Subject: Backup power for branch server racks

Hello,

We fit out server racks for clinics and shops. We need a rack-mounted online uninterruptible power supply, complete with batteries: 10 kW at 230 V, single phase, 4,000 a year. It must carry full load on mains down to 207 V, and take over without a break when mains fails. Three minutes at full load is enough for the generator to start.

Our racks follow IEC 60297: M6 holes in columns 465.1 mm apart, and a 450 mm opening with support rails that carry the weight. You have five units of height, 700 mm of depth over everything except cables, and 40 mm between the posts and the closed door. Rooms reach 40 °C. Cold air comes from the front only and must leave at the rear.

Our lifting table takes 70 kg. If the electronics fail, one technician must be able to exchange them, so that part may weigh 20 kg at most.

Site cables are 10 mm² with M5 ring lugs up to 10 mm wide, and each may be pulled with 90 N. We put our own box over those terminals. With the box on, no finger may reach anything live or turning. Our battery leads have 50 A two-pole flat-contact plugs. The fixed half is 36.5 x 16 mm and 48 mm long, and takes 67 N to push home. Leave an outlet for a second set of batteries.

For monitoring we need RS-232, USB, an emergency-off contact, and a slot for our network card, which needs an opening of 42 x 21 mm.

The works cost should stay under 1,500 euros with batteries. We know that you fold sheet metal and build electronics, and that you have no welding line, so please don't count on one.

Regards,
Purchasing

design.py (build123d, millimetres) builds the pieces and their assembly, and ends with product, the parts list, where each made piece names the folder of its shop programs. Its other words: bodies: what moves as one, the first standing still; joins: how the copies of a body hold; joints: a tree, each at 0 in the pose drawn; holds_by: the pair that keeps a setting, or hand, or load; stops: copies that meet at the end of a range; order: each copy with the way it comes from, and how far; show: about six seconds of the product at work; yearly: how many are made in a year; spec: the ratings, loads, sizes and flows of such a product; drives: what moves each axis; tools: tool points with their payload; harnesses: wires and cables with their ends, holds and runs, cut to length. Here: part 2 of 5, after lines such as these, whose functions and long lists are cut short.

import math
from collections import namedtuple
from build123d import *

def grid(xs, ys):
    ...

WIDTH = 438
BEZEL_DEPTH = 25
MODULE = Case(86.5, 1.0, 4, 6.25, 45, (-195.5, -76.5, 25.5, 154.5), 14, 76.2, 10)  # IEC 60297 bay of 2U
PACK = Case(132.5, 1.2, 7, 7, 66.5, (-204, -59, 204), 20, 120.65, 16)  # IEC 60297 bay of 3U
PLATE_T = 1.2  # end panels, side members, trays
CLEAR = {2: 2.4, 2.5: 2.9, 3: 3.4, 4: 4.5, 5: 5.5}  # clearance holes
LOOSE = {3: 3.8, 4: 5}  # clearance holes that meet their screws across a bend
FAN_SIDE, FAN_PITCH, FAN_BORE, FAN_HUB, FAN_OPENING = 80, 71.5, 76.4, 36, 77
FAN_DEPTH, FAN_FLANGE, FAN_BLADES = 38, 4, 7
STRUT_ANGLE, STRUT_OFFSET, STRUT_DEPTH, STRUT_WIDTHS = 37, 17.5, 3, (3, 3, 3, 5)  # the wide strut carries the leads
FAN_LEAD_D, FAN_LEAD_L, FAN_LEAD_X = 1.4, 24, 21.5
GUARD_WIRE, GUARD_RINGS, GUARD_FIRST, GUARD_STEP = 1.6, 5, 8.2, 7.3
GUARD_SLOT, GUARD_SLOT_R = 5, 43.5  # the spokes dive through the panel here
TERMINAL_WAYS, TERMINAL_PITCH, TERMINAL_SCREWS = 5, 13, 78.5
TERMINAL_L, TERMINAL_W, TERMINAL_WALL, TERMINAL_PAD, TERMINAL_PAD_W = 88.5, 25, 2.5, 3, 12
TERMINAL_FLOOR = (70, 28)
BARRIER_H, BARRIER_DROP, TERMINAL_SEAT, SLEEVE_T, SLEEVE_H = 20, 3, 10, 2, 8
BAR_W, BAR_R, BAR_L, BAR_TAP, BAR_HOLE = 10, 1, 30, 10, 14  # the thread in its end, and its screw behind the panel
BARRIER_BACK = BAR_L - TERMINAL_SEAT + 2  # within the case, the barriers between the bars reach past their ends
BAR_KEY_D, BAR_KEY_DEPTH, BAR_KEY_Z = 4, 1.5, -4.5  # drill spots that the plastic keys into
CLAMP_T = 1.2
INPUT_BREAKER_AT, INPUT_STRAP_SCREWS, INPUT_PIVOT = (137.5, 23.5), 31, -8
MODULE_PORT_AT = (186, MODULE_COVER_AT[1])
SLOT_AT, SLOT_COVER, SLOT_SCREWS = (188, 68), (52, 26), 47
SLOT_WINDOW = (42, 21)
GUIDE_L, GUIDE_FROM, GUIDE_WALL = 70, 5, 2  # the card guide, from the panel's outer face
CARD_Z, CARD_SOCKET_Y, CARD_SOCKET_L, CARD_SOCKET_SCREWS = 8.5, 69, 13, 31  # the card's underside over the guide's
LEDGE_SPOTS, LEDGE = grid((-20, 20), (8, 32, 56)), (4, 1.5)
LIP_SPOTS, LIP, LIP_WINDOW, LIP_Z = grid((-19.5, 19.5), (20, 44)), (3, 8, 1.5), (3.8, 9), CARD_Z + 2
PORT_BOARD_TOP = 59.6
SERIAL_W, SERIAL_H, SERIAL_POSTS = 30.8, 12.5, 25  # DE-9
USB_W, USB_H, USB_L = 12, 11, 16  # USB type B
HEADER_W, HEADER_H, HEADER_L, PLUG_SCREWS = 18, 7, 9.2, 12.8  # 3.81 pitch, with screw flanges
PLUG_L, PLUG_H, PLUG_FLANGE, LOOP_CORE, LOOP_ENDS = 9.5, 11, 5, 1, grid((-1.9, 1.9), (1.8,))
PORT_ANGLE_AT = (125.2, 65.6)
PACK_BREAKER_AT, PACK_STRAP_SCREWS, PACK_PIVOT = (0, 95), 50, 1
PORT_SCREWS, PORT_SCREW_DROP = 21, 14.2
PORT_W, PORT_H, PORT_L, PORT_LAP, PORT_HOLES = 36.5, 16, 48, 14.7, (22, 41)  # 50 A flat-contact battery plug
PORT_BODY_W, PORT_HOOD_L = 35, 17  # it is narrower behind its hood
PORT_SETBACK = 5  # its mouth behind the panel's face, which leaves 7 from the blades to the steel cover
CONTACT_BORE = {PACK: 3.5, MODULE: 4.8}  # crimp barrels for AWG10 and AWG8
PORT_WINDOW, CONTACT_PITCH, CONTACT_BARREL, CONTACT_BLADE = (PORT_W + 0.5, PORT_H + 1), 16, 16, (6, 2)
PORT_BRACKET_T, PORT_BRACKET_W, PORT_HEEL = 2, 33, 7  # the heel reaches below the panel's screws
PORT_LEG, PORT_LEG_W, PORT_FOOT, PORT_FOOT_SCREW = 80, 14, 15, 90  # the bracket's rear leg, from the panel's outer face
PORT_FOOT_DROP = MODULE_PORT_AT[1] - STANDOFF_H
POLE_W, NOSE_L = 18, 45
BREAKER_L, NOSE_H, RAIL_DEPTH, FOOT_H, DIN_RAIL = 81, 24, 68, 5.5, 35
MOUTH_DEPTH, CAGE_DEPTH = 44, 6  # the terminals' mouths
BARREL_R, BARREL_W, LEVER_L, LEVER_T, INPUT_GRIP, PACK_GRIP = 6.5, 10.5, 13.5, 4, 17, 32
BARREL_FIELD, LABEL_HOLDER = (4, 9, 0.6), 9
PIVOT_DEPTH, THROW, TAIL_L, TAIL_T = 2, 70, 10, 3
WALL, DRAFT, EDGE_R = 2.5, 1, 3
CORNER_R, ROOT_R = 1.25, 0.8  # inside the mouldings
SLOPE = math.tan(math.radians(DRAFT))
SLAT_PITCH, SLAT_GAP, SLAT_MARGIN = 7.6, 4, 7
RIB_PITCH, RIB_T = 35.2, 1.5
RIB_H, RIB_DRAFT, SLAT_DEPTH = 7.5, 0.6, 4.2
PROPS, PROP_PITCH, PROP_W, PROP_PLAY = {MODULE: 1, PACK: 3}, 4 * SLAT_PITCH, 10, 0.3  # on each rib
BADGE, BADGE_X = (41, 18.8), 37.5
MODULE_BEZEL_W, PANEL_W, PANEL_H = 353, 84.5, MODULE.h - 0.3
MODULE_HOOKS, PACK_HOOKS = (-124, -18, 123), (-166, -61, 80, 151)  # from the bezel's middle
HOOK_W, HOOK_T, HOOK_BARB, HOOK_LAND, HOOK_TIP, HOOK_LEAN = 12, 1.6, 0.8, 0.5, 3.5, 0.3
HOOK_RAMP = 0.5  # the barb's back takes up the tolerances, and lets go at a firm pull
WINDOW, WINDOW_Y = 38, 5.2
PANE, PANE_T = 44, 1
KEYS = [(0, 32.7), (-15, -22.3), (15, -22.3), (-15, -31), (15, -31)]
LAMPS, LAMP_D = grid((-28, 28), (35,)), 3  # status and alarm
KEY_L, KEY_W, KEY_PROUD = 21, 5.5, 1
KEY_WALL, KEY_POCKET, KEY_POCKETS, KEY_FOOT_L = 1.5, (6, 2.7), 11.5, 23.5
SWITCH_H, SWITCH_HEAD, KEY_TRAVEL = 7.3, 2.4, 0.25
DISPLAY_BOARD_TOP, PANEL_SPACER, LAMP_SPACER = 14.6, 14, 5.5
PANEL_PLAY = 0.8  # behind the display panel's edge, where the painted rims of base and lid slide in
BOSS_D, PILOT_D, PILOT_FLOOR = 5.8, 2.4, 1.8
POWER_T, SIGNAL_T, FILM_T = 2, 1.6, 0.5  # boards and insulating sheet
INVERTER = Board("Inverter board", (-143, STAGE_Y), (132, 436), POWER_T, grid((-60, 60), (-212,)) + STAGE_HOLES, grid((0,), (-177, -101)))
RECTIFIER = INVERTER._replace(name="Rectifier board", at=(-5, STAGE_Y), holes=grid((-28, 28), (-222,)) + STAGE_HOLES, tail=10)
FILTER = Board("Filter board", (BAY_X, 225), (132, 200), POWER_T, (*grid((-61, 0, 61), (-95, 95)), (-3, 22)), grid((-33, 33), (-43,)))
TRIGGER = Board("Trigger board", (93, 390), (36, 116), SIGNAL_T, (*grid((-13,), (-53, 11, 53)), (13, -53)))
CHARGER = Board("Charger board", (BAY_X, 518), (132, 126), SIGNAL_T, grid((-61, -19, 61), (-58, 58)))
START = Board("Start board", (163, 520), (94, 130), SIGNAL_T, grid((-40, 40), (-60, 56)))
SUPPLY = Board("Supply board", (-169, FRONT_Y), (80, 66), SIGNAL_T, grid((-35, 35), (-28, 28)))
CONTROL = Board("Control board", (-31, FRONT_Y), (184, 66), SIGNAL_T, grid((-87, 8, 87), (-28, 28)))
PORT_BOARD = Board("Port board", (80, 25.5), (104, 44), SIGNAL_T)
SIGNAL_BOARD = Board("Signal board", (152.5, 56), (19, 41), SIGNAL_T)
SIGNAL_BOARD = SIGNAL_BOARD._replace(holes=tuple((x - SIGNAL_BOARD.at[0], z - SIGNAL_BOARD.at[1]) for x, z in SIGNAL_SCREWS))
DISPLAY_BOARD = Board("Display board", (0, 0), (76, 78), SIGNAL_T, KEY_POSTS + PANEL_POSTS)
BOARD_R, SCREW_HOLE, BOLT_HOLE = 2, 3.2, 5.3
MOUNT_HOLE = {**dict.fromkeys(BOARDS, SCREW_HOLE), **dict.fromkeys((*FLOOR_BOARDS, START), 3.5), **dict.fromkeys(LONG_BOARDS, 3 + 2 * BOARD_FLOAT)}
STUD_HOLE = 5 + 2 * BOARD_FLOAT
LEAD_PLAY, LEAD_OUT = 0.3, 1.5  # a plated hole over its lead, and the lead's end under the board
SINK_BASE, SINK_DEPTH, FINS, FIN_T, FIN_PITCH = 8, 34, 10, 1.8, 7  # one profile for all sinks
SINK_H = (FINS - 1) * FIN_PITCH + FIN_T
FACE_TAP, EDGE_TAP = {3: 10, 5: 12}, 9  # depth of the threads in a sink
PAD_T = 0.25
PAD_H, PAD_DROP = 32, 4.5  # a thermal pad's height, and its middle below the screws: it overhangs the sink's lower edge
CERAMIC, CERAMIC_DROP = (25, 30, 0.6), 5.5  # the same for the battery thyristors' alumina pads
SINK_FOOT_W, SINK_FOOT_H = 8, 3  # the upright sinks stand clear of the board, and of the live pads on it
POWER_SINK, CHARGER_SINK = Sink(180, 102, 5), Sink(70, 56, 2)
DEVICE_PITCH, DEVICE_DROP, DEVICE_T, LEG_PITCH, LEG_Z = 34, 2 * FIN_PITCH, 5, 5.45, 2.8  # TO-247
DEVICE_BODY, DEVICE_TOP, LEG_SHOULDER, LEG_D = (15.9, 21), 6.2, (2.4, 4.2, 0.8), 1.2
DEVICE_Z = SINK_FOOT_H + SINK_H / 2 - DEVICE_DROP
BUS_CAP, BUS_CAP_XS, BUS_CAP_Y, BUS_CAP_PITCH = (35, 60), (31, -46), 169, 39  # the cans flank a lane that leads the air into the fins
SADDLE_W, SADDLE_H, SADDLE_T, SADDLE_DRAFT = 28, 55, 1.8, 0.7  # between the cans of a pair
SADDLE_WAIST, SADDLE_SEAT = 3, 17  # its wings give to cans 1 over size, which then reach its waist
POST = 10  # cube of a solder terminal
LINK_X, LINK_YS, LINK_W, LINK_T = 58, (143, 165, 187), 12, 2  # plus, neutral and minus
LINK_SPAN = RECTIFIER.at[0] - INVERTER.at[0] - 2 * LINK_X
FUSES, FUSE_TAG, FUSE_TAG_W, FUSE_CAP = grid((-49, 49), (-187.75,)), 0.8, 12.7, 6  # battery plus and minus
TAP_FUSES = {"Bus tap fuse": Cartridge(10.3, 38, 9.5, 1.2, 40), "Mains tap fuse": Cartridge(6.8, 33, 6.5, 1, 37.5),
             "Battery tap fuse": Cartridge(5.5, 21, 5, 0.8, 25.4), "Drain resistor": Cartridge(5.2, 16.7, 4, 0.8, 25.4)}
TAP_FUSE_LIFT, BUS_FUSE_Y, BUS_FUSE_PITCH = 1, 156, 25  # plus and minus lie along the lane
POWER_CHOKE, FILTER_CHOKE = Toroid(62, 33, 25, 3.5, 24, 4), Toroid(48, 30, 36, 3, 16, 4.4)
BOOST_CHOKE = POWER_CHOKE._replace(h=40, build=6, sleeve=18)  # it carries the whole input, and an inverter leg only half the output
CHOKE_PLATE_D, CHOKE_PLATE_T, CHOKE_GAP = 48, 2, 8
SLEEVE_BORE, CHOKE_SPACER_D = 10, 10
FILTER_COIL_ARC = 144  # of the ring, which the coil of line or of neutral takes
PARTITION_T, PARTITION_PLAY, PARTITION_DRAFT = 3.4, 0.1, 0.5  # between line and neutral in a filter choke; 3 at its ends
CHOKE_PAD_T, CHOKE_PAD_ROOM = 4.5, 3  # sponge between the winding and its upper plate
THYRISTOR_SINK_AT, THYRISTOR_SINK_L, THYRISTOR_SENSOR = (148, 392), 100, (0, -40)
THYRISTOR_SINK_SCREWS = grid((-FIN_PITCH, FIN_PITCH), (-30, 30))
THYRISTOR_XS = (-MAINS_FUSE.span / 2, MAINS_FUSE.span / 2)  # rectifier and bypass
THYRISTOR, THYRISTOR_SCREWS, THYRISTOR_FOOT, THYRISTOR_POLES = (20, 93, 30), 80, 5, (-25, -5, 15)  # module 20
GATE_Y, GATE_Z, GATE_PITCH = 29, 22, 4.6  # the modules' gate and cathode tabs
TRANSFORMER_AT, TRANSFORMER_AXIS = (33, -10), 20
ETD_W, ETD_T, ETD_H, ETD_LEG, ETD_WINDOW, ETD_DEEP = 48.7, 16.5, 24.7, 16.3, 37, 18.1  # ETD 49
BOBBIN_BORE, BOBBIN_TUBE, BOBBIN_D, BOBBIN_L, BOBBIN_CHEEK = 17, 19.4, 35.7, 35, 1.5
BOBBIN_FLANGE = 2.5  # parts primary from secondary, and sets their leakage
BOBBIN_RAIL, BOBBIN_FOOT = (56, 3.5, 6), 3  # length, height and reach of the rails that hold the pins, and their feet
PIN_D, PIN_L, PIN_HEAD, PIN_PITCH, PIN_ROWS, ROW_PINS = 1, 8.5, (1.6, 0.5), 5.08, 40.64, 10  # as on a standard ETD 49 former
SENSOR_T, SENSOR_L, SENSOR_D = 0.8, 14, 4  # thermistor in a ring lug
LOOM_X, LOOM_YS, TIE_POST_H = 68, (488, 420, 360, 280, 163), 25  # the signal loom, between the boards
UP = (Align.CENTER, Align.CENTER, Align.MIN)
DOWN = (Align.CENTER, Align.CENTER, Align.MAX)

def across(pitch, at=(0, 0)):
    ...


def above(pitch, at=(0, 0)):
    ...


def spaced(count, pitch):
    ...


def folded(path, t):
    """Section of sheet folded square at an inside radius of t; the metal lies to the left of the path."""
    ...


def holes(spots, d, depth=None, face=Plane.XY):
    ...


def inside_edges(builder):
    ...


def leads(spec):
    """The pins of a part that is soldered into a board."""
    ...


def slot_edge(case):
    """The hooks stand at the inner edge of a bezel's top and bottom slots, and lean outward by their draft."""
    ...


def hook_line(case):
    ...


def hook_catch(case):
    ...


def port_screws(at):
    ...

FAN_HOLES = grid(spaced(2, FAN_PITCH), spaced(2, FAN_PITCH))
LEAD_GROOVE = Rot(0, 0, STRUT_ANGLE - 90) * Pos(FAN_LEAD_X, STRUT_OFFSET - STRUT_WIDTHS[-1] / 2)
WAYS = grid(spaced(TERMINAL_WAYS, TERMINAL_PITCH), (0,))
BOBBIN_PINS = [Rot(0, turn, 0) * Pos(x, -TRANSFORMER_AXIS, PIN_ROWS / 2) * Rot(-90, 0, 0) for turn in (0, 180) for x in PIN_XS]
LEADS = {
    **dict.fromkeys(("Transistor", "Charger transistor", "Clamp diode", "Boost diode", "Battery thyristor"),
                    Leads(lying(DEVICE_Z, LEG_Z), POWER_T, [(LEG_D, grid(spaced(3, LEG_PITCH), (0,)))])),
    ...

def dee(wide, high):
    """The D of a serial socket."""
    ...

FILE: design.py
def make_port_bracket():
    """A shelf under a battery connector, from the panel to a leg on the floor; tapped M4 in front and M3 on top"""
    shelf, sole, toe = -PORT_H / 2, PORT_BRACKET_T - PORT_FOOT_DROP, PORT_LEG + PORT_FOOT
    with BuildPart() as bracket:
        with BuildSketch(Plane.YZ):
            add(folded([(sole, -toe), (sole, -PORT_LEG), (shelf, -PORT_LEG), (shelf, -PLATE_T), (-PORT_SCREW_DROP - PORT_HEEL, -PLATE_T)], PORT_BRACKET_T))
        extrude(amount=PORT_BRACKET_W / 2, both=True)
        with BuildSketch(Plane.XZ):  # the shelf narrows toward the leg
            Polygon((PORT_BRACKET_W / 2, -PORT_SETBACK - PORT_L), (PORT_LEG_W / 2, PORT_LEG_W - PORT_LEG), (PORT_LEG_W / 2, -toe), (PORT_BRACKET_W / 2, -toe), align=None)
            mirror(about=Plane.YZ)
        extrude(amount=PORT_FOOT_DROP, mode=Mode.SUBTRACT)
        heel = bracket.edges().filter_by(Axis.Z).filter_by_position(Axis.Z, -PORT_L, 0).group_by(Axis.Y)[0]
        fillet(heel + bracket.edges().filter_by(Axis.Y).group_by(Axis.Z)[0], PORT_BRACKET_T)
        holes(port_screws((0, 0)), 4, PLATE_T + PORT_BRACKET_T)
        holes([(-PORT_SETBACK - depth, 0) for depth in PORT_HOLES], 3, face=Plane.ZX)
        holes([(-PORT_FOOT_SCREW, 0)], LOOSE[3], face=Plane.ZX)
    return bracket.part


# ================================================================ Terminal block
def keyed_bar():
    """Round-edged square bar with a drill spot in two faces."""
    point = BAR_KEY_D / 2 / math.tan(math.radians(59))
    with BuildPart() as bar:
        with BuildSketch(Plane.XY.offset(TERMINAL_SEAT)):
            RectangleRounded(BAR_W, BAR_W, BAR_R)
        extrude(amount=-BAR_L)
        with Locations(*[Pos(0, 0, BAR_KEY_Z) * Rot(way * 90, 0, 0) * Pos(0, 0, BAR_W / 2 - BAR_KEY_DEPTH + point) for way in (-1, 1)]):
            Cylinder(BAR_KEY_D / 2, BAR_KEY_DEPTH, align=UP, mode=Mode.SUBTRACT)
            Cone(0, BAR_KEY_D / 2, point, align=DOWN, mode=Mode.SUBTRACT)
    return bar.part


def make_terminal_body():
    """Moulded round the five bars. Its floor fills the panel's window, and barriers part the ways on both sides of it."""
    barriers = grid(spaced(TERMINAL_WAYS + 1, TERMINAL_PITCH), (0,))
    span, level = TERMINAL_WAYS * TERMINAL_PITCH, TERMINAL_WALL - PLATE_T
    floor, ear = Plane.XY.offset(level), (TERMINAL_L - span) / 2
    with BuildPart() as body:
        with Locations(floor):
            Box(*TERMINAL_FLOOR, TERMINAL_WALL, align=DOWN)
        for face, foot, reach in ((floor, level, BARRIER_H), (-Plane.XY.offset(-PLATE_T), PLATE_T, BARRIER_BACK)):
            with BuildSketch(face), Locations(*barriers):
                RectangleRounded(TERMINAL_WALL, TERMINAL_W, 0.8)
            extrude(amount=reach - foot, taper=DRAFT)
            with BuildSketch(face):  # sleeve round the bars
                Rectangle(span, BAR_W + 2 * SLEEVE_T)
            extrude(amount=SLEEVE_H - foot, taper=DRAFT)
        fillet(inside_edges(body), ROOT_R)
        for face, reach in ((Plane.XY, TERMINAL_SEAT), (-Plane.XY, BAR_L - TERMINAL_SEAT)):
            with BuildSketch(face.offset(SLEEVE_H)):  # webs join the barriers to the bars' sides, and leave the lugs' faces bare
                Rectangle(span, BAR_W - BAR_R)
            extrude(amount=reach - SLEEVE_H, taper=DRAFT)
        with BuildSketch(Plane.YZ):  # outside the case, the barriers fall toward their ends
            Polygon((BAR_W / 2, BARRIER_H), (TERMINAL_W / 2, BARRIER_H - BARRIER_DROP), (TERMINAL_W / 2, BARRIER_H), align=None)
            mirror(about=Plane.YZ)
        extrude(amount=span, both=True, mode=Mode.SUBTRACT)
        for wide, high in ((TERMINAL_W, SLEEVE_T), (TERMINAL_PAD_W, TERMINAL_PAD)):  # ears, and a pad under each screw
            with Locations(*across(span + ear)):
                Box(ear, wide, high, align=UP)
        roots = body.edges().filter_by(Axis.Y).filter_by_position(Axis.Z, TERMINAL_PAD - 0.1, TERMINAL_PAD + 0.1)
        fillet(roots.filter_by(lambda edge: edge.is_interior), CORNER_R)
        with BuildSketch(), Locations(*across(TERMINAL_L)):
            SlotCenterToCenter(TERMINAL_L - TERMINAL_SCREWS, CLEAR[4])
        extrude(amount=TERMINAL_PAD, mode=Mode.SUBTRACT)
        with Locations((0, 0, TERMINAL_SEAT - BAR_L)), Locations(*across(span)):  # the end barriers clear the breaker
            Box(TERMINAL_WALL, TERMINAL_W, BAR_L, align=DOWN, mode=Mode.SUBTRACT)
        with Locations(*WAYS):
            add(keyed_bar(), mode=Mode.SUBTRACT)
    return body.part


def make_terminal_bar():
    """Takes an M5 cable lug on its end, and another on its side within the case."""
    with BuildPart() as bar:
        add(keyed_bar())
        holes([(0, 0)], 5, BAR_TAP, Plane.XY.offset(TERMINAL_SEAT))
        holes([(-BAR_HOLE, 0)], 5, face=Plane.ZX)
    return bar.part


def make_clamp_washer():
    with BuildPart() as washer:
        with BuildSketch():
            RectangleRounded(BAR_W, BAR_W, 1)
            Circle(2.65, mode=Mode.SUBTRACT)
        extrude(amount=CLAMP_T)
    return washer.part


# ================================================================ Front
def fascia(wide, high, ribs=()):
    """A moulded shell, open at the back, with upright ribs behind its face."""
    with BuildPart() as skin:
        with BuildSketch():
            Rectangle(wide, high)
        extrude(amount=BEZEL_DEPTH, taper=DRAFT)
        fillet(skin.edges().filter_by_position(Axis.Z, 1, BEZEL_DEPTH + 1), EDGE_R)
        with BuildSketch():
            Rectangle(wide - 2 * WALL, high - 2 * WALL)
        extrude(amount=BEZEL_DEPTH - WALL, taper=DRAFT, mode=Mode.SUBTRACT)
        if ribs:
            with BuildSketch(Plane.XZ), Locations(*grid(ribs, (BEZEL_DEPTH - WALL,))):
                Trapezoid(RIB_T, RIB_H, 90 - RIB_DRAFT, rotation=180, align=(Align.CENTER, Align.MIN))
            extrude(amount=(high - WALL) / 2, both=True)
        fillet(inside_edges(skin), ROOT_R if ribs else CORNER_R)
    return skin.part


def snap_arm(case):
    """Its barb catches behind the front plate, and is moulded through a slot"""
    root, catch, edge, line = BEZEL_DEPTH - WALL, hook_catch(case), slot_edge(case), hook_line(case)
    with BuildPart() as arm:
        with BuildSketch(Plane.YZ) as section:
            Polygon((edge, root), (edge - HOOK_T, root), (line - HOOK_T, catch - HOOK_TIP), (line - HOOK_LAND, catch - HOOK_TIP),
                    (line + HOOK_BARB, catch - HOOK_RAMP - HOOK_LAND), (line + HOOK_BARB, catch - HOOK_RAMP), (line, catch), align=None)
            with Locations((edge, root)):  # its foot lies in the slat
                Rectangle(HOOK_T + 2 * ROOT_R, ROOT_R, align=(Align.MAX, Align.MIN))
            fillet(section.vertices().sort_by_distance((edge - HOOK_T, root))[0], ROOT_R)
        extrude(amount=HOOK_W / 2, both=True)
        with BuildSketch(Plane.YX.offset(-root)):
            Rectangle(2 * case.h, HOOK_W)
        extrude(amount=2 * root, taper=DRAFT, mode=Mode.INTERSECT)
    return arm.part


def bezel_slots(case, wide):
    """The room between the slats; it ends in the ribs with round corners."""
    with BuildPart() as slots:
        with BuildSketch(Plane.XY.offset(BEZEL_DEPTH)) as pattern:
            with GridLocations(0, SLAT_PITCH, 1, case.slots):
                Rectangle(wide - 2 * SLAT_MARGIN, SLAT_GAP)
            with Locations((BADGE_X - wide / 2, 0)):  # land for the badge
                Rectangle(*BADGE, mode=Mode.SUBTRACT)
            fillet(pattern.vertices(), CORNER_R)
        extrude(amount=-SLAT_DEPTH)
        fillet(slots.edges().group_by(Axis.Z)[0], ROOT_R)
    return slots.part


def bezel(case, wide, hooks):
    """Slats, tied together by the ribs."""
    arm, crest = snap_arm(case), BEZEL_DEPTH - WALL - RIB_H
    ribs = [k * RIB_PITCH - wide / 2 for k in range(1, int((wide - SLAT_MARGIN) / RIB_PITCH) + 1)]
    with BuildPart() as grille:
        add(fascia(wide, case.h, ribs))
        with BuildSketch(-Plane.XY.offset(crest)), Locations(*grid(ribs, spaced(PROPS[case], PROP_PITCH))):
            Rectangle(RIB_T - 2 * RIB_H * math.tan(math.radians(RIB_DRAFT)), PROP_W)
        extrude(amount=crest + case.t - PROP_PLAY, taper=RIB_DRAFT)  # props pass a push on to the front plate
        add(bezel_slots(case, wide), mode=Mode.SUBTRACT)
        with Locations(*[(x, 0) for x in hooks]), PolarLocations(0, 2):
            add(arm)
    return grille.part


def make_module_bezel():
    return bezel(MODULE, MODULE_BEZEL_W, MODULE_HOOKS)


def make_pack_bezel():
    return bezel(PACK, WIDTH, PACK_HOOKS)


def make_display_panel():
    inner = BEZEL_DEPTH - WALL
    boss, pilot = inner - DISPLAY_BOARD_TOP, BEZEL_DEPTH - PILOT_FLOOR - DISPLAY_BOARD_TOP
    with BuildPart() as panel:
        add(fascia(PANEL_W, PANEL_H))
        split(bisect_by=Plane.XY.offset(PANEL_PLAY))
        with Locations((0, 0, DISPLAY_BOARD_TOP)), Locations(*DISPLAY_BOARD.holes):  # bosses
            Cone(BOSS_D / 2, BOSS_D / 2 + boss * SLOPE, boss, align=UP)
            fillet(panel.edges(Select.LAST).group_by(Axis.Z)[-1], ROOT_R)
            Cone(PILOT_D / 2, PILOT_D / 2 - pilot * SLOPE, pilot, align=UP, mode=Mode.SUBTRACT)
            fillet(panel.edges(Select.LAST).group_by(Axis.Z)[-1], ROOT_R)
        with BuildSketch(Plane.XY.offset(inner)):
            with Locations((0, WINDOW_Y)):
                RectangleRounded(WINDOW, WINDOW, 1)
            with Locations(*KEYS):
                RectangleRounded(KEY_L + 0.6, KEY_W + 0.6, 2.3)
            with Locations(*LAMPS):
                Circle(LAMP_D / 2 + 0.15)
        extrude(amount=WALL, mode=Mode.SUBTRACT)
    return panel.part


def make_window():
    with BuildPart() as pane:
        with BuildSketch():
            RectangleRounded(PANE, PANE, 2)
        extrude(amount=PANE_T)
    return pane.part


def make_key():
    """Its origin is the top of the switch, whose square head is pressed into it. Its foot keeps it behind the panel."""
    socket, top = 2, BEZEL_DEPTH + KEY_PROUD - DISPLAY_BOARD_TOP - SWITCH_H
    with BuildPart() as key:
        with BuildSketch(Plane.XY.offset(-socket)):
            RectangleRounded(KEY_L, KEY_W, 2)
        extrude(amount=socket + top, taper=DRAFT)
        fillet(key.edges().group_by(Axis.Z)[-1], 0.5)
        with BuildSketch(Plane.XY.offset(-socket)), Locations(*across(KEY_POCKETS)):
            Rectangle(*KEY_POCKET)
        extrude(amount=socket + top - KEY_WALL, taper=DRAFT, mode=Mode.SUBTRACT)
        fillet(inside_edges(key), ROOT_R)
        with BuildSketch(Plane.XY.offset(-socket)), Locations(*across(KEY_L)):
            RectangleRounded(KEY_FOOT_L - KEY_L, KEY_W / 2, ROOT_R)
        extrude(amount=socket)
        Box(SWITCH_HEAD - 0.04, SWITCH_HEAD - 0.04, socket, align=DOWN, mode=Mode.SUBTRACT)
        with BuildSketch():  # cored over the socket's seat
            Circle(0.9)
        extrude(amount=top - KEY_WALL, taper=DRAFT, mode=Mode.SUBTRACT)
    return key.part


def make_key_switch():
    with BuildPart() as body:
        Box(6, 6, 3.5, align=UP)
        with Locations(*above(4.5)):
            Box(7.4, 0.9, 1.5, align=UP)
        leads(LEADS["Key switch"])
        holes([(0, 0)], 3.7, 0.8 + KEY_TRAVEL, Plane.XY.offset(3.5))
    return body.part


def make_key_plunger():
    with BuildPart() as plunger:
        with Locations((0, 0, 2.7)):
            Cylinder(1.75, 1.6, align=UP)
            Box(SWITCH_HEAD, SWITCH_HEAD, SWITCH_H - 2.7, align=UP)
    return plunger.part


def make_lamp():
    """An LED on its spacer."""
    with BuildPart() as lamp:
        Cylinder(LAMP_D / 2 + 0.4, LAMP_SPACER + 1, align=UP)
        Cylinder(LAMP_D / 2, LAMP_SPACER + 5.2, align=UP)
        fillet(lamp.edges().group_by(Axis.Z)[-1], 1.3)
        leads(LEADS["Status lamp"])
    return lamp.part


def make_display():
    with BuildPart() as glass:
        Box(WINDOW + 6, WINDOW + 4, 3.2, align=UP)  # backlight
        Box(WINDOW + 3, WINDOW + 3, 6, align=UP)
        leads(LEADS["Display"])
    return glass.part


# ================================================================ Fans: the outlet face lies on z = 0
def make_fan_frame():
    with BuildPart() as frame:
        with BuildSketch() as spider:
            Circle(FAN_HUB / 2)
            for k, wide in enumerate(STRUT_WIDTHS):
                turn, edge = Rot(0, 0, STRUT_ANGLE + 90 * k), STRUT_OFFSET - wide
                with Locations(turn * Pos(0, edge)):
                    Rectangle(FAN_BORE / 2, wide, align=Align.MIN)
                crotch = turn * Pos(math.sqrt((FAN_HUB / 2) ** 2 - edge ** 2), edge)
                fillet(spider.vertices().sort_by_distance(crotch.position)[0], 2.5)
            Circle(FAN_BORE / 2 + 0.5, mode=Mode.INTERSECT)
        extrude(amount=-STRUT_DEPTH)
        with Locations(LEAD_GROOVE):
            Box(FAN_LEAD_L + 0.2, 2 * FAN_LEAD_D + 0.1, FAN_LEAD_D, align=DOWN, mode=Mode.SUBTRACT)
        with BuildSketch():
            Circle(FAN_SIDE / 2 - 0.2)
            Circle(FAN_BORE / 2, mode=Mode.SUBTRACT)
        extrude(amount=-FAN_DEPTH)
        with BuildSketch(Plane.XY, Plane.XY.offset(FAN_FLANGE - FAN_DEPTH)):
            RectangleRounded(FAN_SIDE, FAN_SIDE, 3.5)
            Circle(FAN_BORE / 2, mode=Mode.SUBTRACT)
        extrude(amount=-FAN_FLANGE)
        Cylinder(5, 24, align=DOWN)  # bearing tube
        holes(FAN_HOLES, 4.3)
    return frame.part


def make_fan_rotor():
    top, tall, tip = -STRUT_DEPTH - 0.5, FAN_DEPTH - STRUT_DEPTH - 1.5, FAN_BORE / 2 - 1
    with BuildPart() as blade:
        for r, lean, chord in ((FAN_HUB / 2 - 4, 62, 30), (tip + 1, 42, 38)):
            with BuildSketch(Plane((r, 0, top - tall / 2), Vector(0, 1, 0).rotate(Axis.X, lean), (1, 0, 0))):
                with BuildLine():
                    ThreePointArc((-chord / 2, 0), (0, 3.2), (chord / 2, 0))
                    ThreePointArc((chord / 2, 0), (0, 1.8), (-chord / 2, 0))
                make_face()
        loft()
        Cylinder(tip, FAN_DEPTH, align=DOWN, mode=Mode.INTERSECT)
    with BuildPart() as rotor:
        with Locations((0, 0, top)):
            Cylinder(FAN_HUB / 2, tall, align=DOWN)
        fillet(rotor.edges().group_by(Axis.Z)[0], 1.5)
        with PolarLocations(0, FAN_BLADES):
            add(blade.part)
        Cylinder(5.05, 24, align=DOWN, mode=Mode.SUBTRACT)
    return rotor.part


def make_fan_lead():
    with BuildPart() as lead:
        Cylinder(FAN_LEAD_D / 2, FAN_LEAD_L, rotation=(0, 90, 0))
    return lead.part


def make_fan_guard():
    """Five rings welded on two cranked V wires, whose eyes, pressed flat, lie between fan and panel."""
    r, eye, crank = GUARD_WIRE / 2, 3.4, 1.4
    corner = FAN_PITCH / math.sqrt(2)
    arm = [Vector(corner - eye, 0, r), Vector(GUARD_SLOT_R + 1, 0, r), Vector(GUARD_SLOT_R - 2, 0, r + crank)]
    with BuildPart() as guard:
        for angle in (45, 225):
            with BuildLine() as path:
                FilletPolyline(*(p.rotate(Axis.Z, angle) for p in arm), (0, 0, r + crank), *(p.rotate(Axis.Z, angle + 90) for p in arm[::-1]), radius=6)
            with BuildSketch(Plane(path.line @ 0, z_dir=path.line % 0)):
                Circle(r - 0.05)
            sweep()
        with BuildSketch(), Locations(*FAN_HOLES):
            Circle(eye + r + 0.1)
            Circle(eye - r, mode=Mode.SUBTRACT)
        extrude(amount=GUARD_WIRE)
        with Locations((0, 0, r + crank + 1.2)):
            for k in range(GUARD_RINGS):
                Torus(GUARD_FIRST + k * GUARD_STEP, r)
    return guard.part


# ================================================================ Breakers: the nose's face lies on z = 0
def breaker_case(poles, pivot):
    wide, back = poles * POLE_W, RAIL_DEPTH + FOOT_H
    pocket = 2 * TAIL_L * math.sin(math.radians(THROW / 2)) + TAIL_T  # its ends stop the handle's tail
    with BuildPart() as case:
        Box(NOSE_L, wide, NOSE_H, align=DOWN)
        chamfer(case.edges().group_by(Axis.Z)[-1], 0.5)
        with Locations((0, 0, -NOSE_H)):
            Box(BREAKER_L, wide, back - NOSE_H, align=DOWN)
        with Locations((pivot, 0, -PIVOT_DEPTH)):  # cheeks of the pivot
            Cylinder(BARREL_R - 0.5, wide - 1.5, rotation=(90, 0, 0))
        with BuildSketch(Plane.XZ):  # IEC 60715 foot: two catches with lead-ins
            edge, lip = DIN_RAIL / 2 + 0.1, -RAIL_DEPTH - 1.1
            Polygon((0, -back), (edge + 0.4, -back), (edge - 1.1, lip - 1), (edge - 1.1, lip), (edge, lip), (edge, -RAIL_DEPTH), (0, -RAIL_DEPTH), align=None)
            mirror(about=Plane.YZ)
        extrude(amount=wide, both=True, mode=Mode.SUBTRACT)
        for y in spaced(poles, POLE_W):
            with Locations((pivot, y, -PIVOT_DEPTH)):
                Box(pocket, BARREL_W + 0.4, 2 * (TAIL_L + TAIL_T), mode=Mode.SUBTRACT)
                Cylinder(1, BARREL_W + 1, rotation=(90, 0, 0))
            with Locations(*[(x, y, -MOUTH_DEPTH) for x in spaced(2, BREAKER_L)]):  # cage terminals
                Box(2 * CAGE_DEPTH, 9, 9, mode=Mode.SUBTRACT)
            holes(across(BREAKER_L - 16, (0, y)), 7, 6, Plane.XY.offset(-NOSE_H))
    return case.part


def make_input_breaker():
    return breaker_case(1, INPUT_PIVOT)


def make_pack_breaker():
    with BuildPart() as case:
        add(breaker_case(2, PACK_PIVOT))
        with Locations(*across(3.5, (15.5, 0))):  # ribs of the label holder
            Box(1.2, 2 * POLE_W - 1, 1, align=UP)
        with Locations((0, 0, -0.4)):  # seam between the poles
            Box(NOSE_L, 0.3, BARREL_R, align=UP, mode=Mode.SUBTRACT)
            with Locations(*above(POLE_W, (NOSE_L / 2, 0))):  # and between the shells of each, across the label holder
                Box(2 * LABEL_HOLDER, 0.3, BARREL_R, align=UP, mode=Mode.SUBTRACT)
    return case.part


def breaker_handle(poles, grip, section):
    """Upright, about its pivot; a bar of this section runs across its levers."""
    with BuildPart() as handle:
        with BuildSketch(*[Plane.XZ.offset(y) for y in spaced(poles, POLE_W)]):
            Circle(BARREL_R)
            Rectangle(LEVER_T - 1, LEVER_L - 2, align=(Align.CENTER, Align.MIN))
            with Locations((0, -TAIL_L / 2)):
                SlotCenterToCenter(TAIL_L, TAIL_T, rotation=90)
            Circle(1.05, mode=Mode.SUBTRACT)
        extrude(amount=BARREL_W / 2, both=True)
        with BuildSketch(Plane.XZ), Locations((0, LEVER_L - 3)):
            RectangleRounded(*section)
        extrude(amount=grip / 2, both=True)
    return handle.part


def make_input_handle():
    return breaker_handle(1, INPUT_GRIP, (LEVER_T, 6, 1))


def make_pack_handle():
    with BuildPart() as handle:
        add(breaker_handle(2, PACK_GRIP, (LEVER_T + 1, 6, 2.4)))
        with BuildSketch(Plane.XY.rotated((0, -THROW / 2, 0)).offset(BARREL_R)), Locations(*above(POLE_W)):  # a field on each barrel shows that it is on
            RectangleRounded(*BARREL_FIELD[:2], 0.8)
        extrude(amount=-BARREL_FIELD[2], mode=Mode.SUBTRACT)
    return handle.part


# ================================================================ Sockets: the panel's outer face, or the battery connector's mouth, lies on z = 0
def make_battery_contact(case):
    """A crimp barrel, and a blade that lies on the housing's tongue"""
    with BuildPart() as contact:
        with Locations((0, 0, -PORT_L)):
            Cylinder(3.75, CONTACT_BARREL, align=UP)
            Box(*CONTACT_BLADE, PORT_L - 2, align=(Align.CENTER, Align.MAX, Align.MIN))
            Cylinder(CONTACT_BORE[case] / 2, CONTACT_BARREL - 3, align=UP, mode=Mode.SUBTRACT)
        chamfer(contact.edges().group_by(Axis.Z)[-1].sort_by(Axis.Y)[-1], 1.5)
    return contact.part


def make_battery_connector():
    with BuildPart() as housing:
        with BuildSketch():
            RectangleRounded(PORT_BODY_W, PORT_H, 1.5)
        extrude(amount=-PORT_L)
        with BuildSketch():
            RectangleRounded(PORT_W, PORT_H, 1.5)
        extrude(amount=-PORT_HOOD_L)
        with Locations((0, PORT_H / 4 - 0.75)):  # hood for the tongue of the like half
            Box(PORT_W - 3, PORT_H / 2 - 1.5, PORT_LAP, align=DOWN, mode=Mode.SUBTRACT)
        with BuildSketch():  # the tongue
            Rectangle(PORT_W, PORT_H / 2, align=(Align.CENTER, Align.MAX))
            Rectangle(PORT_W - 3.4, PORT_H / 2 - 1.7, align=(Align.CENTER, Align.MAX), mode=Mode.SUBTRACT)
        extrude(amount=-PORT_LAP, mode=Mode.SUBTRACT)
        with Locations((0, 0, -PORT_L)), Locations(*across(CONTACT_PITCH)):
            Cylinder(5.5, CONTACT_BARREL, align=UP, mode=Mode.SUBTRACT)
            Box(*CONTACT_BLADE, PORT_L - 2, align=(Align.CENTER, Align.MAX, Align.MIN), mode=Mode.SUBTRACT)
        holes([(-depth, 0) for depth in PORT_HOLES], CLEAR[3], face=Plane.ZX)
    return housing.part


def make_serial_shell():
    with BuildPart() as socket:
        with Locations((0, 0, -PLATE_T)):
            Box(SERIAL_W, SERIAL_H, 12.5, align=DOWN)
        with BuildSketch(Plane.XY.offset(-PLATE_T)):
            add(dee(17.2, 8.2))
            add(dee(15.4, 6.6), mode=Mode.SUBTRACT)
        extrude(amount=6)
        holes(across(SERIAL_POSTS), 2.85, 8)
        leads(LEADS["Serial socket"])
    return socket.part


def make_serial_insert():
    with BuildPart() as insert:
        with BuildSketch(Plane.XY.offset(-PLATE_T)):
            add(dee(15.4, 6.6))
        extrude(amount=6.2)
        holes([(x, y) for count, y in ((5, 1.42), (4, -1.42)) for x in spaced(count, 2.77)], 1.2, 5, Plane.XY.offset(5))
    return insert.part


def make_jack_post():
    with BuildPart() as post:
        with BuildSketch():
            RegularPolygon(4.75 / 2, 6, major_radius=False)
        extrude(amount=4.8)
        Cylinder(2.85 / 2, 6, align=DOWN)
        holes([(0, 0)], 2.85, 4, Plane.XY.offset(4.8))
    return post.part


def make_usb_shell():
    with BuildPart() as socket:
        Box(USB_W, USB_H, USB_L, align=DOWN)
        Box(USB_W - 0.8, USB_H - 0.8, USB_L - 0.4, align=DOWN, mode=Mode.SUBTRACT)
        leads(LEADS["USB socket"])
    return socket.part


def make_usb_insert():
    with BuildPart() as insert:
        Box(USB_W - 0.8, USB_H - 0.8, USB_L - 0.4, align=DOWN)
        with BuildSketch() as mouth:
            Rectangle(8.45, 7.8)
            chamfer(mouth.vertices().group_by(Axis.Y)[-1], 1.6)
            Rectangle(5.6, 3.2, mode=Mode.SUBTRACT)
        extrude(amount=-9, mode=Mode.SUBTRACT)
    return insert.part


def make_loop_header(piece):
    with BuildPart() as header:
        Box(HEADER_W, HEADER_H, HEADER_L, align=DOWN)
        Box(8, 5.2, 7, align=DOWN, mode=Mode.SUBTRACT)
        holes(across(PLUG_SCREWS), 2, 6)
        leads(LEADS[piece])
    return header.part


def make_loop_plug():
    with BuildPart() as plug:
        with BuildSketch():
            RectangleRounded(HEADER_W, HEADER_H - 0.5, 1)
        extrude(amount=PLUG_FLANGE)
        Box(8.4, PLUG_H, PLUG_L, align=UP)
        Box(7.8, 5, 6.5, align=DOWN)
        holes(across(PLUG_SCREWS), CLEAR[2])
        holes(LOOP_ENDS, LOOP_CORE, 6, Plane.XY.offset(PLUG_L))
        holes([(PLUG_L - 3, x) for x, _ in LOOP_ENDS], 2, PLUG_H / 2 - LOOP_ENDS[0][1], Plane.ZX.offset(PLUG_H / 2))  # cage screws
    return plug.part


def make_loop_link():
    reach, r = 5, 2.2
    with BuildPart() as link:
        with BuildLine(Plane((0, 2.6, PLUG_L - 1), (1, 0, 0), Vector(0, -1, 0).rotate(Axis.X, 40))) as path:
            Line((-r, 0), (-r, reach))
            ThreePointArc((-r, reach), (0, reach + r), (r, reach))
            Line((r, reach), (r, 0))
        with BuildSketch(Plane(path.line @ 0, z_dir=path.line % 0)):
            Circle(1)
        sweep()
        split(bisect_by=Plane.XY.offset(PLUG_L))
        with Locations(*[(x, y, PLUG_L) for x, y in LOOP_ENDS]):
            Cylinder(LOOP_CORE / 2, 6, align=DOWN)
    return link.part


def make_board_angle():
    """Solder-in angle with an M3 thread"""
    drop = PORT_ANGLE_AT[1] - PORT_BOARD_TOP
    with BuildPart() as angle:
        with Locations((0, -drop)):
            Box(7, drop + 3.5, 3, align=(Align.CENTER, Align.MIN, Align.MAX))
            Box(7, 1.5, 10, align=(Align.CENTER, Align.MIN, Align.MAX))
        holes([(0, 0)], 3)
        leads(LEADS["Board angle"])
    return angle.part

def make_card_guide():
    """A tray behind the card slot; it shares the screws of the battery connector under it"""
    wide, bosses, floor = SLOT_WINDOW[0], across(CARD_SOCKET_SCREWS, (0, CARD_SOCKET_Y)), Plane.XY.offset(GUIDE_WALL)
    with BuildPart() as guide:
        with Locations((0, GUIDE_FROM + GUIDE_L / 2)):
            Box(wide + 2 * GUIDE_WALL, GUIDE_L, GUIDE_WALL, align=UP)
        with BuildSketch(floor), Locations(*across(wide + GUIDE_WALL, (0, GUIDE_FROM + GUIDE_L / 2))):
            Rectangle(GUIDE_WALL, GUIDE_L)
        extrude(amount=LIP_Z + LIP[2] - GUIDE_WALL, taper=DRAFT)
        with BuildSketch(floor), Locations(*LEDGE_SPOTS):  # ledges under the card
            SlotOverall(*LEDGE)
        extrude(amount=CARD_Z - GUIDE_WALL, taper=DRAFT)
        fillet(inside_edges(guide), ROOT_R)
        with Locations(floor), Locations(*bosses):
            Cone(BOSS_D / 2 + 0.1, BOSS_D / 2, CARD_Z - GUIDE_WALL, align=UP)
        fillet(guide.edges(Select.LAST).group_by(Axis.Z)[0], ROOT_R)
        with BuildSketch(Plane.XY.offset(CARD_Z)), Locations(*bosses):
            Circle(PILOT_D / 2)
        extrude(amount=GUIDE_WALL / 2 - CARD_Z, taper=RIB_DRAFT, mode=Mode.SUBTRACT)
        with BuildSketch(), Locations(*LIP_SPOTS):  # windows for the lips' steel
            RectangleRounded(*LIP_WINDOW, ROOT_R)
        extrude(amount=LIP_Z, taper=DRAFT, mode=Mode.SUBTRACT)
        with Locations(*[(x + math.copysign(1, x), y, LIP_Z) for x, y in LIP_SPOTS]):  # lips over the card
            Box(*LIP, align=UP)
        holes([(MODULE_PORT_AT[0] - SLOT_AT[0], PORT_SETBACK + y) for y in PORT_HOLES], CLEAR[3])
    return guide.part


def make_card_socket():
    with BuildPart() as socket:
        Box(CARD_SOCKET_SCREWS + 7, 8, SIGNAL_T, align=UP)
        with Locations((0, 0, SIGNAL_T / 2)):
            Box(23, CARD_SOCKET_L, 9)
        with Locations((0, -CARD_SOCKET_L / 2, SIGNAL_T / 2)):
            Box(18, 15, 1.8, mode=Mode.SUBTRACT)
        holes(across(CARD_SOCKET_SCREWS), CLEAR[3])
    return socket.part


# ================================================================ Boards
def lead_holes(board, copy):
    """Place and diameter of the plated holes that take a part's leads."""
    spec = LEADS[copy.rpartition("-")[0]]
    seat = under(board).inverse() * place_of(copy) * spec.seat.location
    return [(tuple((seat * Pos(*spot)).position)[:2], round(d + LEAD_PLAY, 1)) for d, spots in spec.pins for spot in spots]


def sink_holes(board):
    return [tuple((under(board).inverse() * screw).position)[:2] for screw in SINK_SCREWS.get(board, ())]


def circuit_board(board):
    drilled = [*((at, MOUNT_HOLE[board]) for at in board.holes), *((at, SCREW_HOLE) for at in sink_holes(board)), *((at, STUD_HOLE) for at in board.chokes),
               *(hole for copy in soldered(board) for hole in lead_holes(board, copy))]
    with BuildPart() as laminate:
        with BuildSketch(), Locations((0, -board.tail / 2)):
            RectangleRounded(board.size[0], board.size[1] + board.tail, BOARD_R)
        extrude(amount=board.t)
        for d in sorted({d for _, d in drilled}):
            holes([at for at, size in drilled if size == d], d)
    return laminate.part


def make_inverter_board():
    return circuit_board(INVERTER)


def make_rectifier_board():
    return circuit_board(RECTIFIER)


def make_filter_board():
    return circuit_board(FILTER)


def make_trigger_board():
    return circuit_board(TRIGGER)


def make_charger_board():
    return circuit_board(CHARGER)


def make_start_board():
    return circuit_board(START)


def make_supply_board():
    return circuit_board(SUPPLY)


def make_control_board():
    return circuit_board(CONTROL)


def make_port_board():
    return circuit_board(PORT_BOARD)


def make_signal_board():
    return circuit_board(SIGNAL_BOARD)


def make_display_board():
    return circuit_board(DISPLAY_BOARD)


# ================================================================ Power stages
def sink_profile(length):
    """A comb along y: the flat face lies on x = 0 and the fins point to +x."""
    with BuildPart() as profile:
        with BuildSketch(Plane.XZ) as section:
            Rectangle(SINK_DEPTH, SINK_H, align=(Align.MIN, Align.CENTER))
            with Locations((SINK_DEPTH, 0)), GridLocations(0, FIN_PITCH, 1, FINS - 1):
                SlotOverall(2 * (SINK_DEPTH - SINK_BASE), FIN_PITCH - FIN_T, mode=Mode.SUBTRACT)
            fillet(section.vertices().group_by(Axis.X)[-1], 0.6)
        extrude(amount=length / 2, both=True)
    return profile.part


def device_spots(sink):
    return [(y, -DEVICE_DROP) for y in spaced(sink.devices, DEVICE_PITCH)]


def upright_sink(sink):
    with BuildPart() as comb:
        add(sink_profile(sink.length))
        holes(device_spots(sink), 3, FACE_TAP[3], Plane.YZ)
        for way in (-1, 1):
            holes(above(sink.screws, (SINK_BASE / 2, 0)), 3, EDGE_TAP, Plane.XY.offset(way * SINK_H / 2))
    return comb.part


def make_power_sink():
    return upright_sink(POWER_SINK)


def make_charger_sink():
    return upright_sink(CHARGER_SINK)


def make_thyristor_sink():
    """Tapped M5 at 80 for two modules 20 wide."""
    with BuildPart() as comb:
        add(sink_profile(THYRISTOR_SINK_L))
        holes([spot for x in THYRISTOR_XS for spot in across(THYRISTOR_SCREWS, (0, x))], 5, FACE_TAP[5], Plane.YZ)
        holes([(y, x) for x, y in THYRISTOR_SINK_SCREWS], CLEAR[3], FACE_TAP[5], Plane.YZ)
        holes([THYRISTOR_SENSOR[::-1]], 3, FACE_TAP[3], Plane.YZ)
    return comb.part


def make_sink_foot():
    """Lies across an upright sink's lower edge, about one of its screws."""
    with BuildPart() as foot:
        with BuildSketch(), Locations(((SINK_DEPTH - SINK_BASE) / 2, 0)):
            RectangleRounded(SINK_DEPTH, SINK_FOOT_W, 3)
        extrude(amount=SINK_FOOT_H, taper=DRAFT)
        holes([(0, 0)], SCREW_HOLE)
    return foot.part


def thermal_pad(devices):
    with BuildPart() as pad:
        with BuildSketch(), Locations((0, -PAD_DROP)):
            RectangleRounded(devices * DEVICE_PITCH, PAD_H, 1)
        extrude(amount=PAD_T)
        holes(grid(spaced(devices, DEVICE_PITCH), (0,)), SCREW_HOLE)
    return pad.part


def make_power_pad():
    return thermal_pad(POWER_SINK.devices)


def make_rectifier_pad():
    return thermal_pad(POWER_SINK.devices - 1)


def make_charger_pad():
    return thermal_pad(CHARGER_SINK.devices)


def make_ceramic_pad():
    with BuildPart() as pad:
        with Locations((0, -CERAMIC_DROP)):
            Box(*CERAMIC, align=UP)
        holes([(0, 0)], SCREW_HOLE)
    return pad.part


def make_to247():
    """A TO-247 package. Its back lies on z = 0, about its hole; the legs run down to the board."""
    spec, below = LEADS["Transistor"], DEVICE_BODY[1] - DEVICE_TOP
    with BuildPart() as device:
        with Locations((0, DEVICE_TOP)):
            Box(*DEVICE_BODY, DEVICE_T, align=(Align.CENTER, Align.MAX, Align.MIN))
        with Locations(*[(x, -below, LEG_Z) for x in spaced(3, LEG_PITCH)]):
            Box(*LEG_SHOULDER, align=(Align.CENTER, Align.MAX, Align.CENTER))
        with Locations(spec.seat), Locations(*spec.pins[0][1]):
            Cylinder(LEG_D / 2, DEVICE_Z - below, align=UP)
        leads(spec)
        holes([(0, 0)], 3.6)
    return device.part


def make_thyristor_module():
    wide, long, high = THYRISTOR
    with BuildPart() as module:
        Box(wide, long, THYRISTOR_FOOT, align=UP)
        Box(wide, 66, GATE_Z, align=UP)
        with Locations((0, THYRISTOR_POLES[1])):
            Box(wide, 56, high - 2, align=UP)
        with Locations(*[(0, y) for y in THYRISTOR_POLES]):
            Box(13, 12, high, align=UP)
        with Locations(*[(x, GATE_Y) for x in spaced(4, GATE_PITCH)]):  # 2.8 push-on tabs
            Box(2.8, 0.8, high, align=UP)
        holes([(0, y) for y in THYRISTOR_POLES], 5, 10, Plane.XY.offset(high))
        holes(above(THYRISTOR_SCREWS), 6.3)
    return module.part


def copper_link(span):
    with BuildPart() as link:
        with BuildSketch():
            RectangleRounded(span + LINK_W, LINK_W, 2)
        extrude(amount=LINK_T)
        holes(across(span), CLEAR[5])
    return link.part


def make_bus_link():
    return copper_link(LINK_SPAN)


def make_bypass_link():
    return copper_link(THYRISTOR_POLES[2] - THYRISTOR_POLES[1])


def make_solder_terminal():
    with BuildPart() as post:
        Box(POST, POST, POST, align=UP)
        holes([(0, 0)], 5)
        leads(LEADS["Solder terminal"])
    return post.part


def make_thermistor():
    """Potted in the barrel of a ring lug, along +x."""
    with BuildPart() as sensor:
        with BuildSketch():
            Circle(3)
            Rectangle(SENSOR_L / 2, SENSOR_D - 1, align=(Align.MIN, Align.CENTER))
        extrude(amount=SENSOR_T)
        with Locations(Pos(SENSOR_L, 0, SENSOR_D / 2 + 0.1) * Rot(0, 90, 0)):
            Cylinder(SENSOR_D / 2, SENSOR_L - 5, align=DOWN)
        holes([(0, 0)], SCREW_HOLE)
    return sensor.part


def make_tie_post():
    """A cable tie goes round the loom and the saddle."""
    with BuildPart() as post:
        with BuildSketch():
            RectangleRounded(15, 25, 2)
        extrude(amount=2)
        with Locations(*above(10)):
            Box(5, 3, TIE_POST_H, align=UP)
        with Locations((0, 0, TIE_POST_H)):
            Box(5, 13, 2, align=DOWN)
    return post.part


def make_bus_capacitor():
    with BuildPart() as can:
        Cylinder(BUS_CAP[0] / 2, BUS_CAP[1], align=UP)
        fillet(can.edges().group_by(Axis.Z)[-1], 1)
        with Locations((0, 0, 5)):  # the bead that holds its lid
            Torus(BUS_CAP[0] / 2 + 0.5, 1.5, mode=Mode.SUBTRACT)
        with Locations((0, 0, BUS_CAP[1])), PolarLocations(BUS_CAP[0] / 6, 3):  # scored vent
            Box(BUS_CAP[0] / 3, 0.8, 0.6, mode=Mode.SUBTRACT)
        leads(LEADS["Bus capacitor"])
    return can.part


def make_capacitor_saddle():
    """Stands between the cans of the two halves of the bus: it insulates them, and ties them together. The tips of its wings lie on them."""
    middle = Plane.XY.offset(SADDLE_H / 2)
    with BuildPart() as saddle:
        with BuildSketch(middle) as section:
            with Locations(*above(SADDLE_WAIST + 2 * SADDLE_SEAT)):
                Circle(SADDLE_SEAT + SADDLE_T)
                Circle(SADDLE_SEAT, mode=Mode.SUBTRACT)
            Rectangle(SADDLE_W, BUS_CAP_PITCH, mode=Mode.INTERSECT)
            fillet(section.vertices().sort_by_distance((0, 0))[:2], SADDLE_T / 2)
        extrude(amount=SADDLE_H / 2, taper=SADDLE_DRAFT)
        mirror(about=middle)
    return saddle.part


def make_film_capacitor():
    with BuildPart() as box:
        Box(41.5, 24, 39, align=UP)
        chamfer(box.edges().group_by(Axis.Z)[-1], 0.8)
        leads(LEADS["Film capacitor"])
    return box.part


def make_relay():
    with BuildPart() as box:
        Box(38, 33, 40, align=UP)
        chamfer(box.edges().group_by(Axis.Z)[-1], 0.8)
        leads(LEADS["Relay"])
    return box.part


def make_fuse(size):
    """Its offset tags lie along y on z = 0, and the body over them."""
    with BuildPart() as fuse:
        Box(FUSE_TAG_W, size.span + FUSE_TAG_W, FUSE_TAG, align=UP)
        Box(FUSE_TAG_W, size.body + 2 * FUSE_TAG, size.d / 2, align=UP)
        Box(FUSE_TAG_W, size.body, size.d, align=UP, mode=Mode.SUBTRACT)
        with Locations((0, 0, size.d / 2)):
            Cylinder(size.d / 2 - 0.5, size.body, rotation=(90, 0, 0))
            with Locations(*above(size.body - FUSE_CAP)):  # end caps
                Cylinder(size.d / 2 - 0.1, FUSE_CAP, rotation=(90, 0, 0))
        holes(above(size.span), 6.4)
    return fuse.part


def make_tap_fuse(name):
    """It lies along x, clear of the board."""
    size = TAP_FUSES[name]
    axis = TAP_FUSE_LIFT + size.d / 2
    with BuildPart() as fuse:
        with Locations((0, 0, axis)):
            Cylinder(size.d / 2 - 0.3, size.long, rotation=(0, 90, 0))
            with Locations(*across(size.long - size.cap)):  # end caps
                Cylinder(size.d / 2, size.cap, rotation=(0, 90, 0))
            Box(size.pitch + 1.2 * size.lead, 1.2 * size.lead, size.lead)  # the leads' knees
        with Locations(*across(size.pitch)):
            Cylinder(size.lead / 2, axis, align=UP)
        leads(LEADS[name])
    return fuse.part


def wound_height(toroid):
    return toroid.h + 2 * toroid.build


def core_section(toroid):
    with BuildSketch() as section, Locations(((toroid.outer + toroid.bore) / 4, toroid.build + toroid.h / 2)):
        RectangleRounded((toroid.outer - toroid.bore) / 2, toroid.h, 1.5)
    return section.sketch


def ring_core(toroid):
    with BuildPart() as core:
        with BuildSketch(Plane.XZ):
            add(core_section(toroid))
        revolve(axis=Axis.Z)
    return core.part


def ring_winding(toroid, spec, arc=360):
    """Start and finish part at the lower edge, and run down through the board."""
    high, middle = wound_height(toroid), (toroid.outer + toroid.bore) / 4
    with BuildPart() as winding:
        with BuildSketch(Plane.XZ.rotated((0, 0, 90 - arc / 2))):
            with Locations((middle - toroid.build / 6, high / 2)):
                RectangleRounded((toroid.outer - toroid.bore) / 2 + 2 * toroid.build, high, toroid.build + 1)
            add(core_section(toroid), mode=Mode.SUBTRACT)
        revolve(axis=Axis.Z, revolution_arc=arc)
        with Locations((middle, 0)):
            Box(toroid.outer / 2, CHOKE_GAP, 1.5 * toroid.build, align=(Align.MIN, Align.CENTER, Align.MIN), mode=Mode.SUBTRACT)
        with Locations(spec.seat), Locations(*spec.pins[0][1]):
            Cylinder(toroid.tail / 2, CHOKE_PLATE_T + 2 * toroid.build, align=UP)
        leads(spec)
    return winding.part


def make_power_core():
    return ring_core(POWER_CHOKE)


def make_power_winding():
    return ring_winding(POWER_CHOKE, LEADS["Power choke winding"])


def make_boost_core():
    return ring_core(BOOST_CHOKE)


def make_boost_winding():
    return ring_winding(BOOST_CHOKE, LEADS["Boost choke winding"])


def make_filter_core():
    return ring_core(FILTER_CHOKE)


def make_filter_winding():
    """The coil of line or of neutral: one layer on its half of the ring. Line is wound right-handed and neutral left-handed, in like shells"""
    return ring_winding(FILTER_CHOKE, LEADS["Filter choke winding"], FILTER_COIL_ARC)


def make_choke_plate():
    with BuildPart() as plate:
        Cylinder(CHOKE_PLATE_D / 2, CHOKE_PLATE_T, align=UP)
        holes([(0, 0)], STUD_HOLE)
    return plate.part


def make_choke_pad():
    """The upper plate seats on the pillar, and presses the winding down through this sponge."""
    return make_ring(SLEEVE_BORE, CHOKE_PLATE_D, CHOKE_PAD_T)


def make_power_sleeve():
    """Centres the winding on its pillar, and insulates it."""
    return make_ring(SLEEVE_BORE, POWER_CHOKE.sleeve, wound_height(POWER_CHOKE))


def make_boost_sleeve():
    return make_ring(SLEEVE_BORE, BOOST_CHOKE.sleeve, wound_height(BOOST_CHOKE))


def make_filter_sleeve():
    """Its two wings centre the core, and part line from neutral. It is glued into the core before the coils are wound."""
    middle = Plane.XY.offset(wound_height(FILTER_CHOKE) / 2)
    with BuildPart() as sleeve:
        with BuildSketch(middle) as section:
            Rectangle(FILTER_CHOKE.bore, PARTITION_T)
            Circle(FILTER_CHOKE.bore / 2 - PARTITION_PLAY, mode=Mode.INTERSECT)
            Circle(FILTER_CHOKE.sleeve / 2)
            fillet(section.vertices().sort_by_distance((0, 0))[:4], CORNER_R)
        extrude(amount=FILTER_CHOKE.h / 2, taper=PARTITION_DRAFT)
        with Locations(middle):
            Cone(SLEEVE_BORE / 2, SLEEVE_BORE / 2 + SLOPE * FILTER_CHOKE.h / 2, FILTER_CHOKE.h / 2, align=UP, mode=Mode.SUBTRACT)
        mirror(about=middle)
    return sleeve.part


def make_transformer_core():
    """Half an ETD 49, on its mating face."""
    with BuildPart() as core:
        Box(ETD_W, ETD_T, ETD_H, align=UP)
        with BuildSketch():
            Circle(ETD_WINDOW / 2)
            Circle(ETD_LEG / 2, mode=Mode.SUBTRACT)
        extrude(amount=ETD_DEEP, mode=Mode.SUBTRACT)
    return core.part


def make_bobbin():
    """Two chambers, for an ETD 49. The cheeks' shoulders carry the core, and a rail on two feet stands out from each."""
    end, bore, tube, rim, flange = BOBBIN_L / 2, BOBBIN_BORE / 2, BOBBIN_TUBE / 2, BOBBIN_D / 2, BOBBIN_FLANGE / 2
    (long, high, reach), sole = BOBBIN_RAIL, BOBBIN_FOOT - TRANSFORMER_AXIS
    with BuildPart() as bobbin:
        with BuildSketch(Plane.XZ) as section:
            Polygon((bore, 0), (rim, 0), (rim, flange - 0.15), (tube, flange), (tube, end - BOBBIN_CHEEK), (BOBBIN_D, end - BOBBIN_CHEEK + 0.5),
                    (BOBBIN_D, end), (bore + 0.16, end), align=None)
            fillet([section.vertices().sort_by_distance((tube, z))[0] for z in (flange, end - BOBBIN_CHEEK)], ROOT_R)
        revolve(axis=Axis.Z)
        with BuildSketch():
            Circle(rim)
            with Locations((0, sole)):
                Rectangle(long, -sole - ETD_T / 2, align=(Align.CENTER, Align.MIN))
        extrude(amount=end, mode=Mode.INTERSECT)
        with BuildSketch(Plane.XY.offset(end)), Locations((0, sole)):
            Rectangle(long, high, align=(Align.CENTER, Align.MIN))
            with Locations(*across(long - BOBBIN_FOOT)):
                Rectangle(BOBBIN_FOOT, BOBBIN_FOOT, align=(Align.CENTER, Align.MAX))
        extrude(amount=reach, taper=DRAFT / 2)
        mirror(about=Plane.XY)
        with Locations(*BOBBIN_PINS):
            add(make_bobbin_pin(), mode=Mode.SUBTRACT)
    return bobbin.part


def make_bobbin_pin():
    """Its head is moulded into the bobbin's rail. The board's face lies on z = 0."""
    with BuildPart() as pin, Locations((0, 0, PIN_L - SIGNAL_T - LEAD_OUT)):
        Cylinder(PIN_D / 2, PIN_L, align=DOWN)
        Cylinder(PIN_HEAD[0] / 2, PIN_HEAD[1], align=DOWN)
    return pin.part
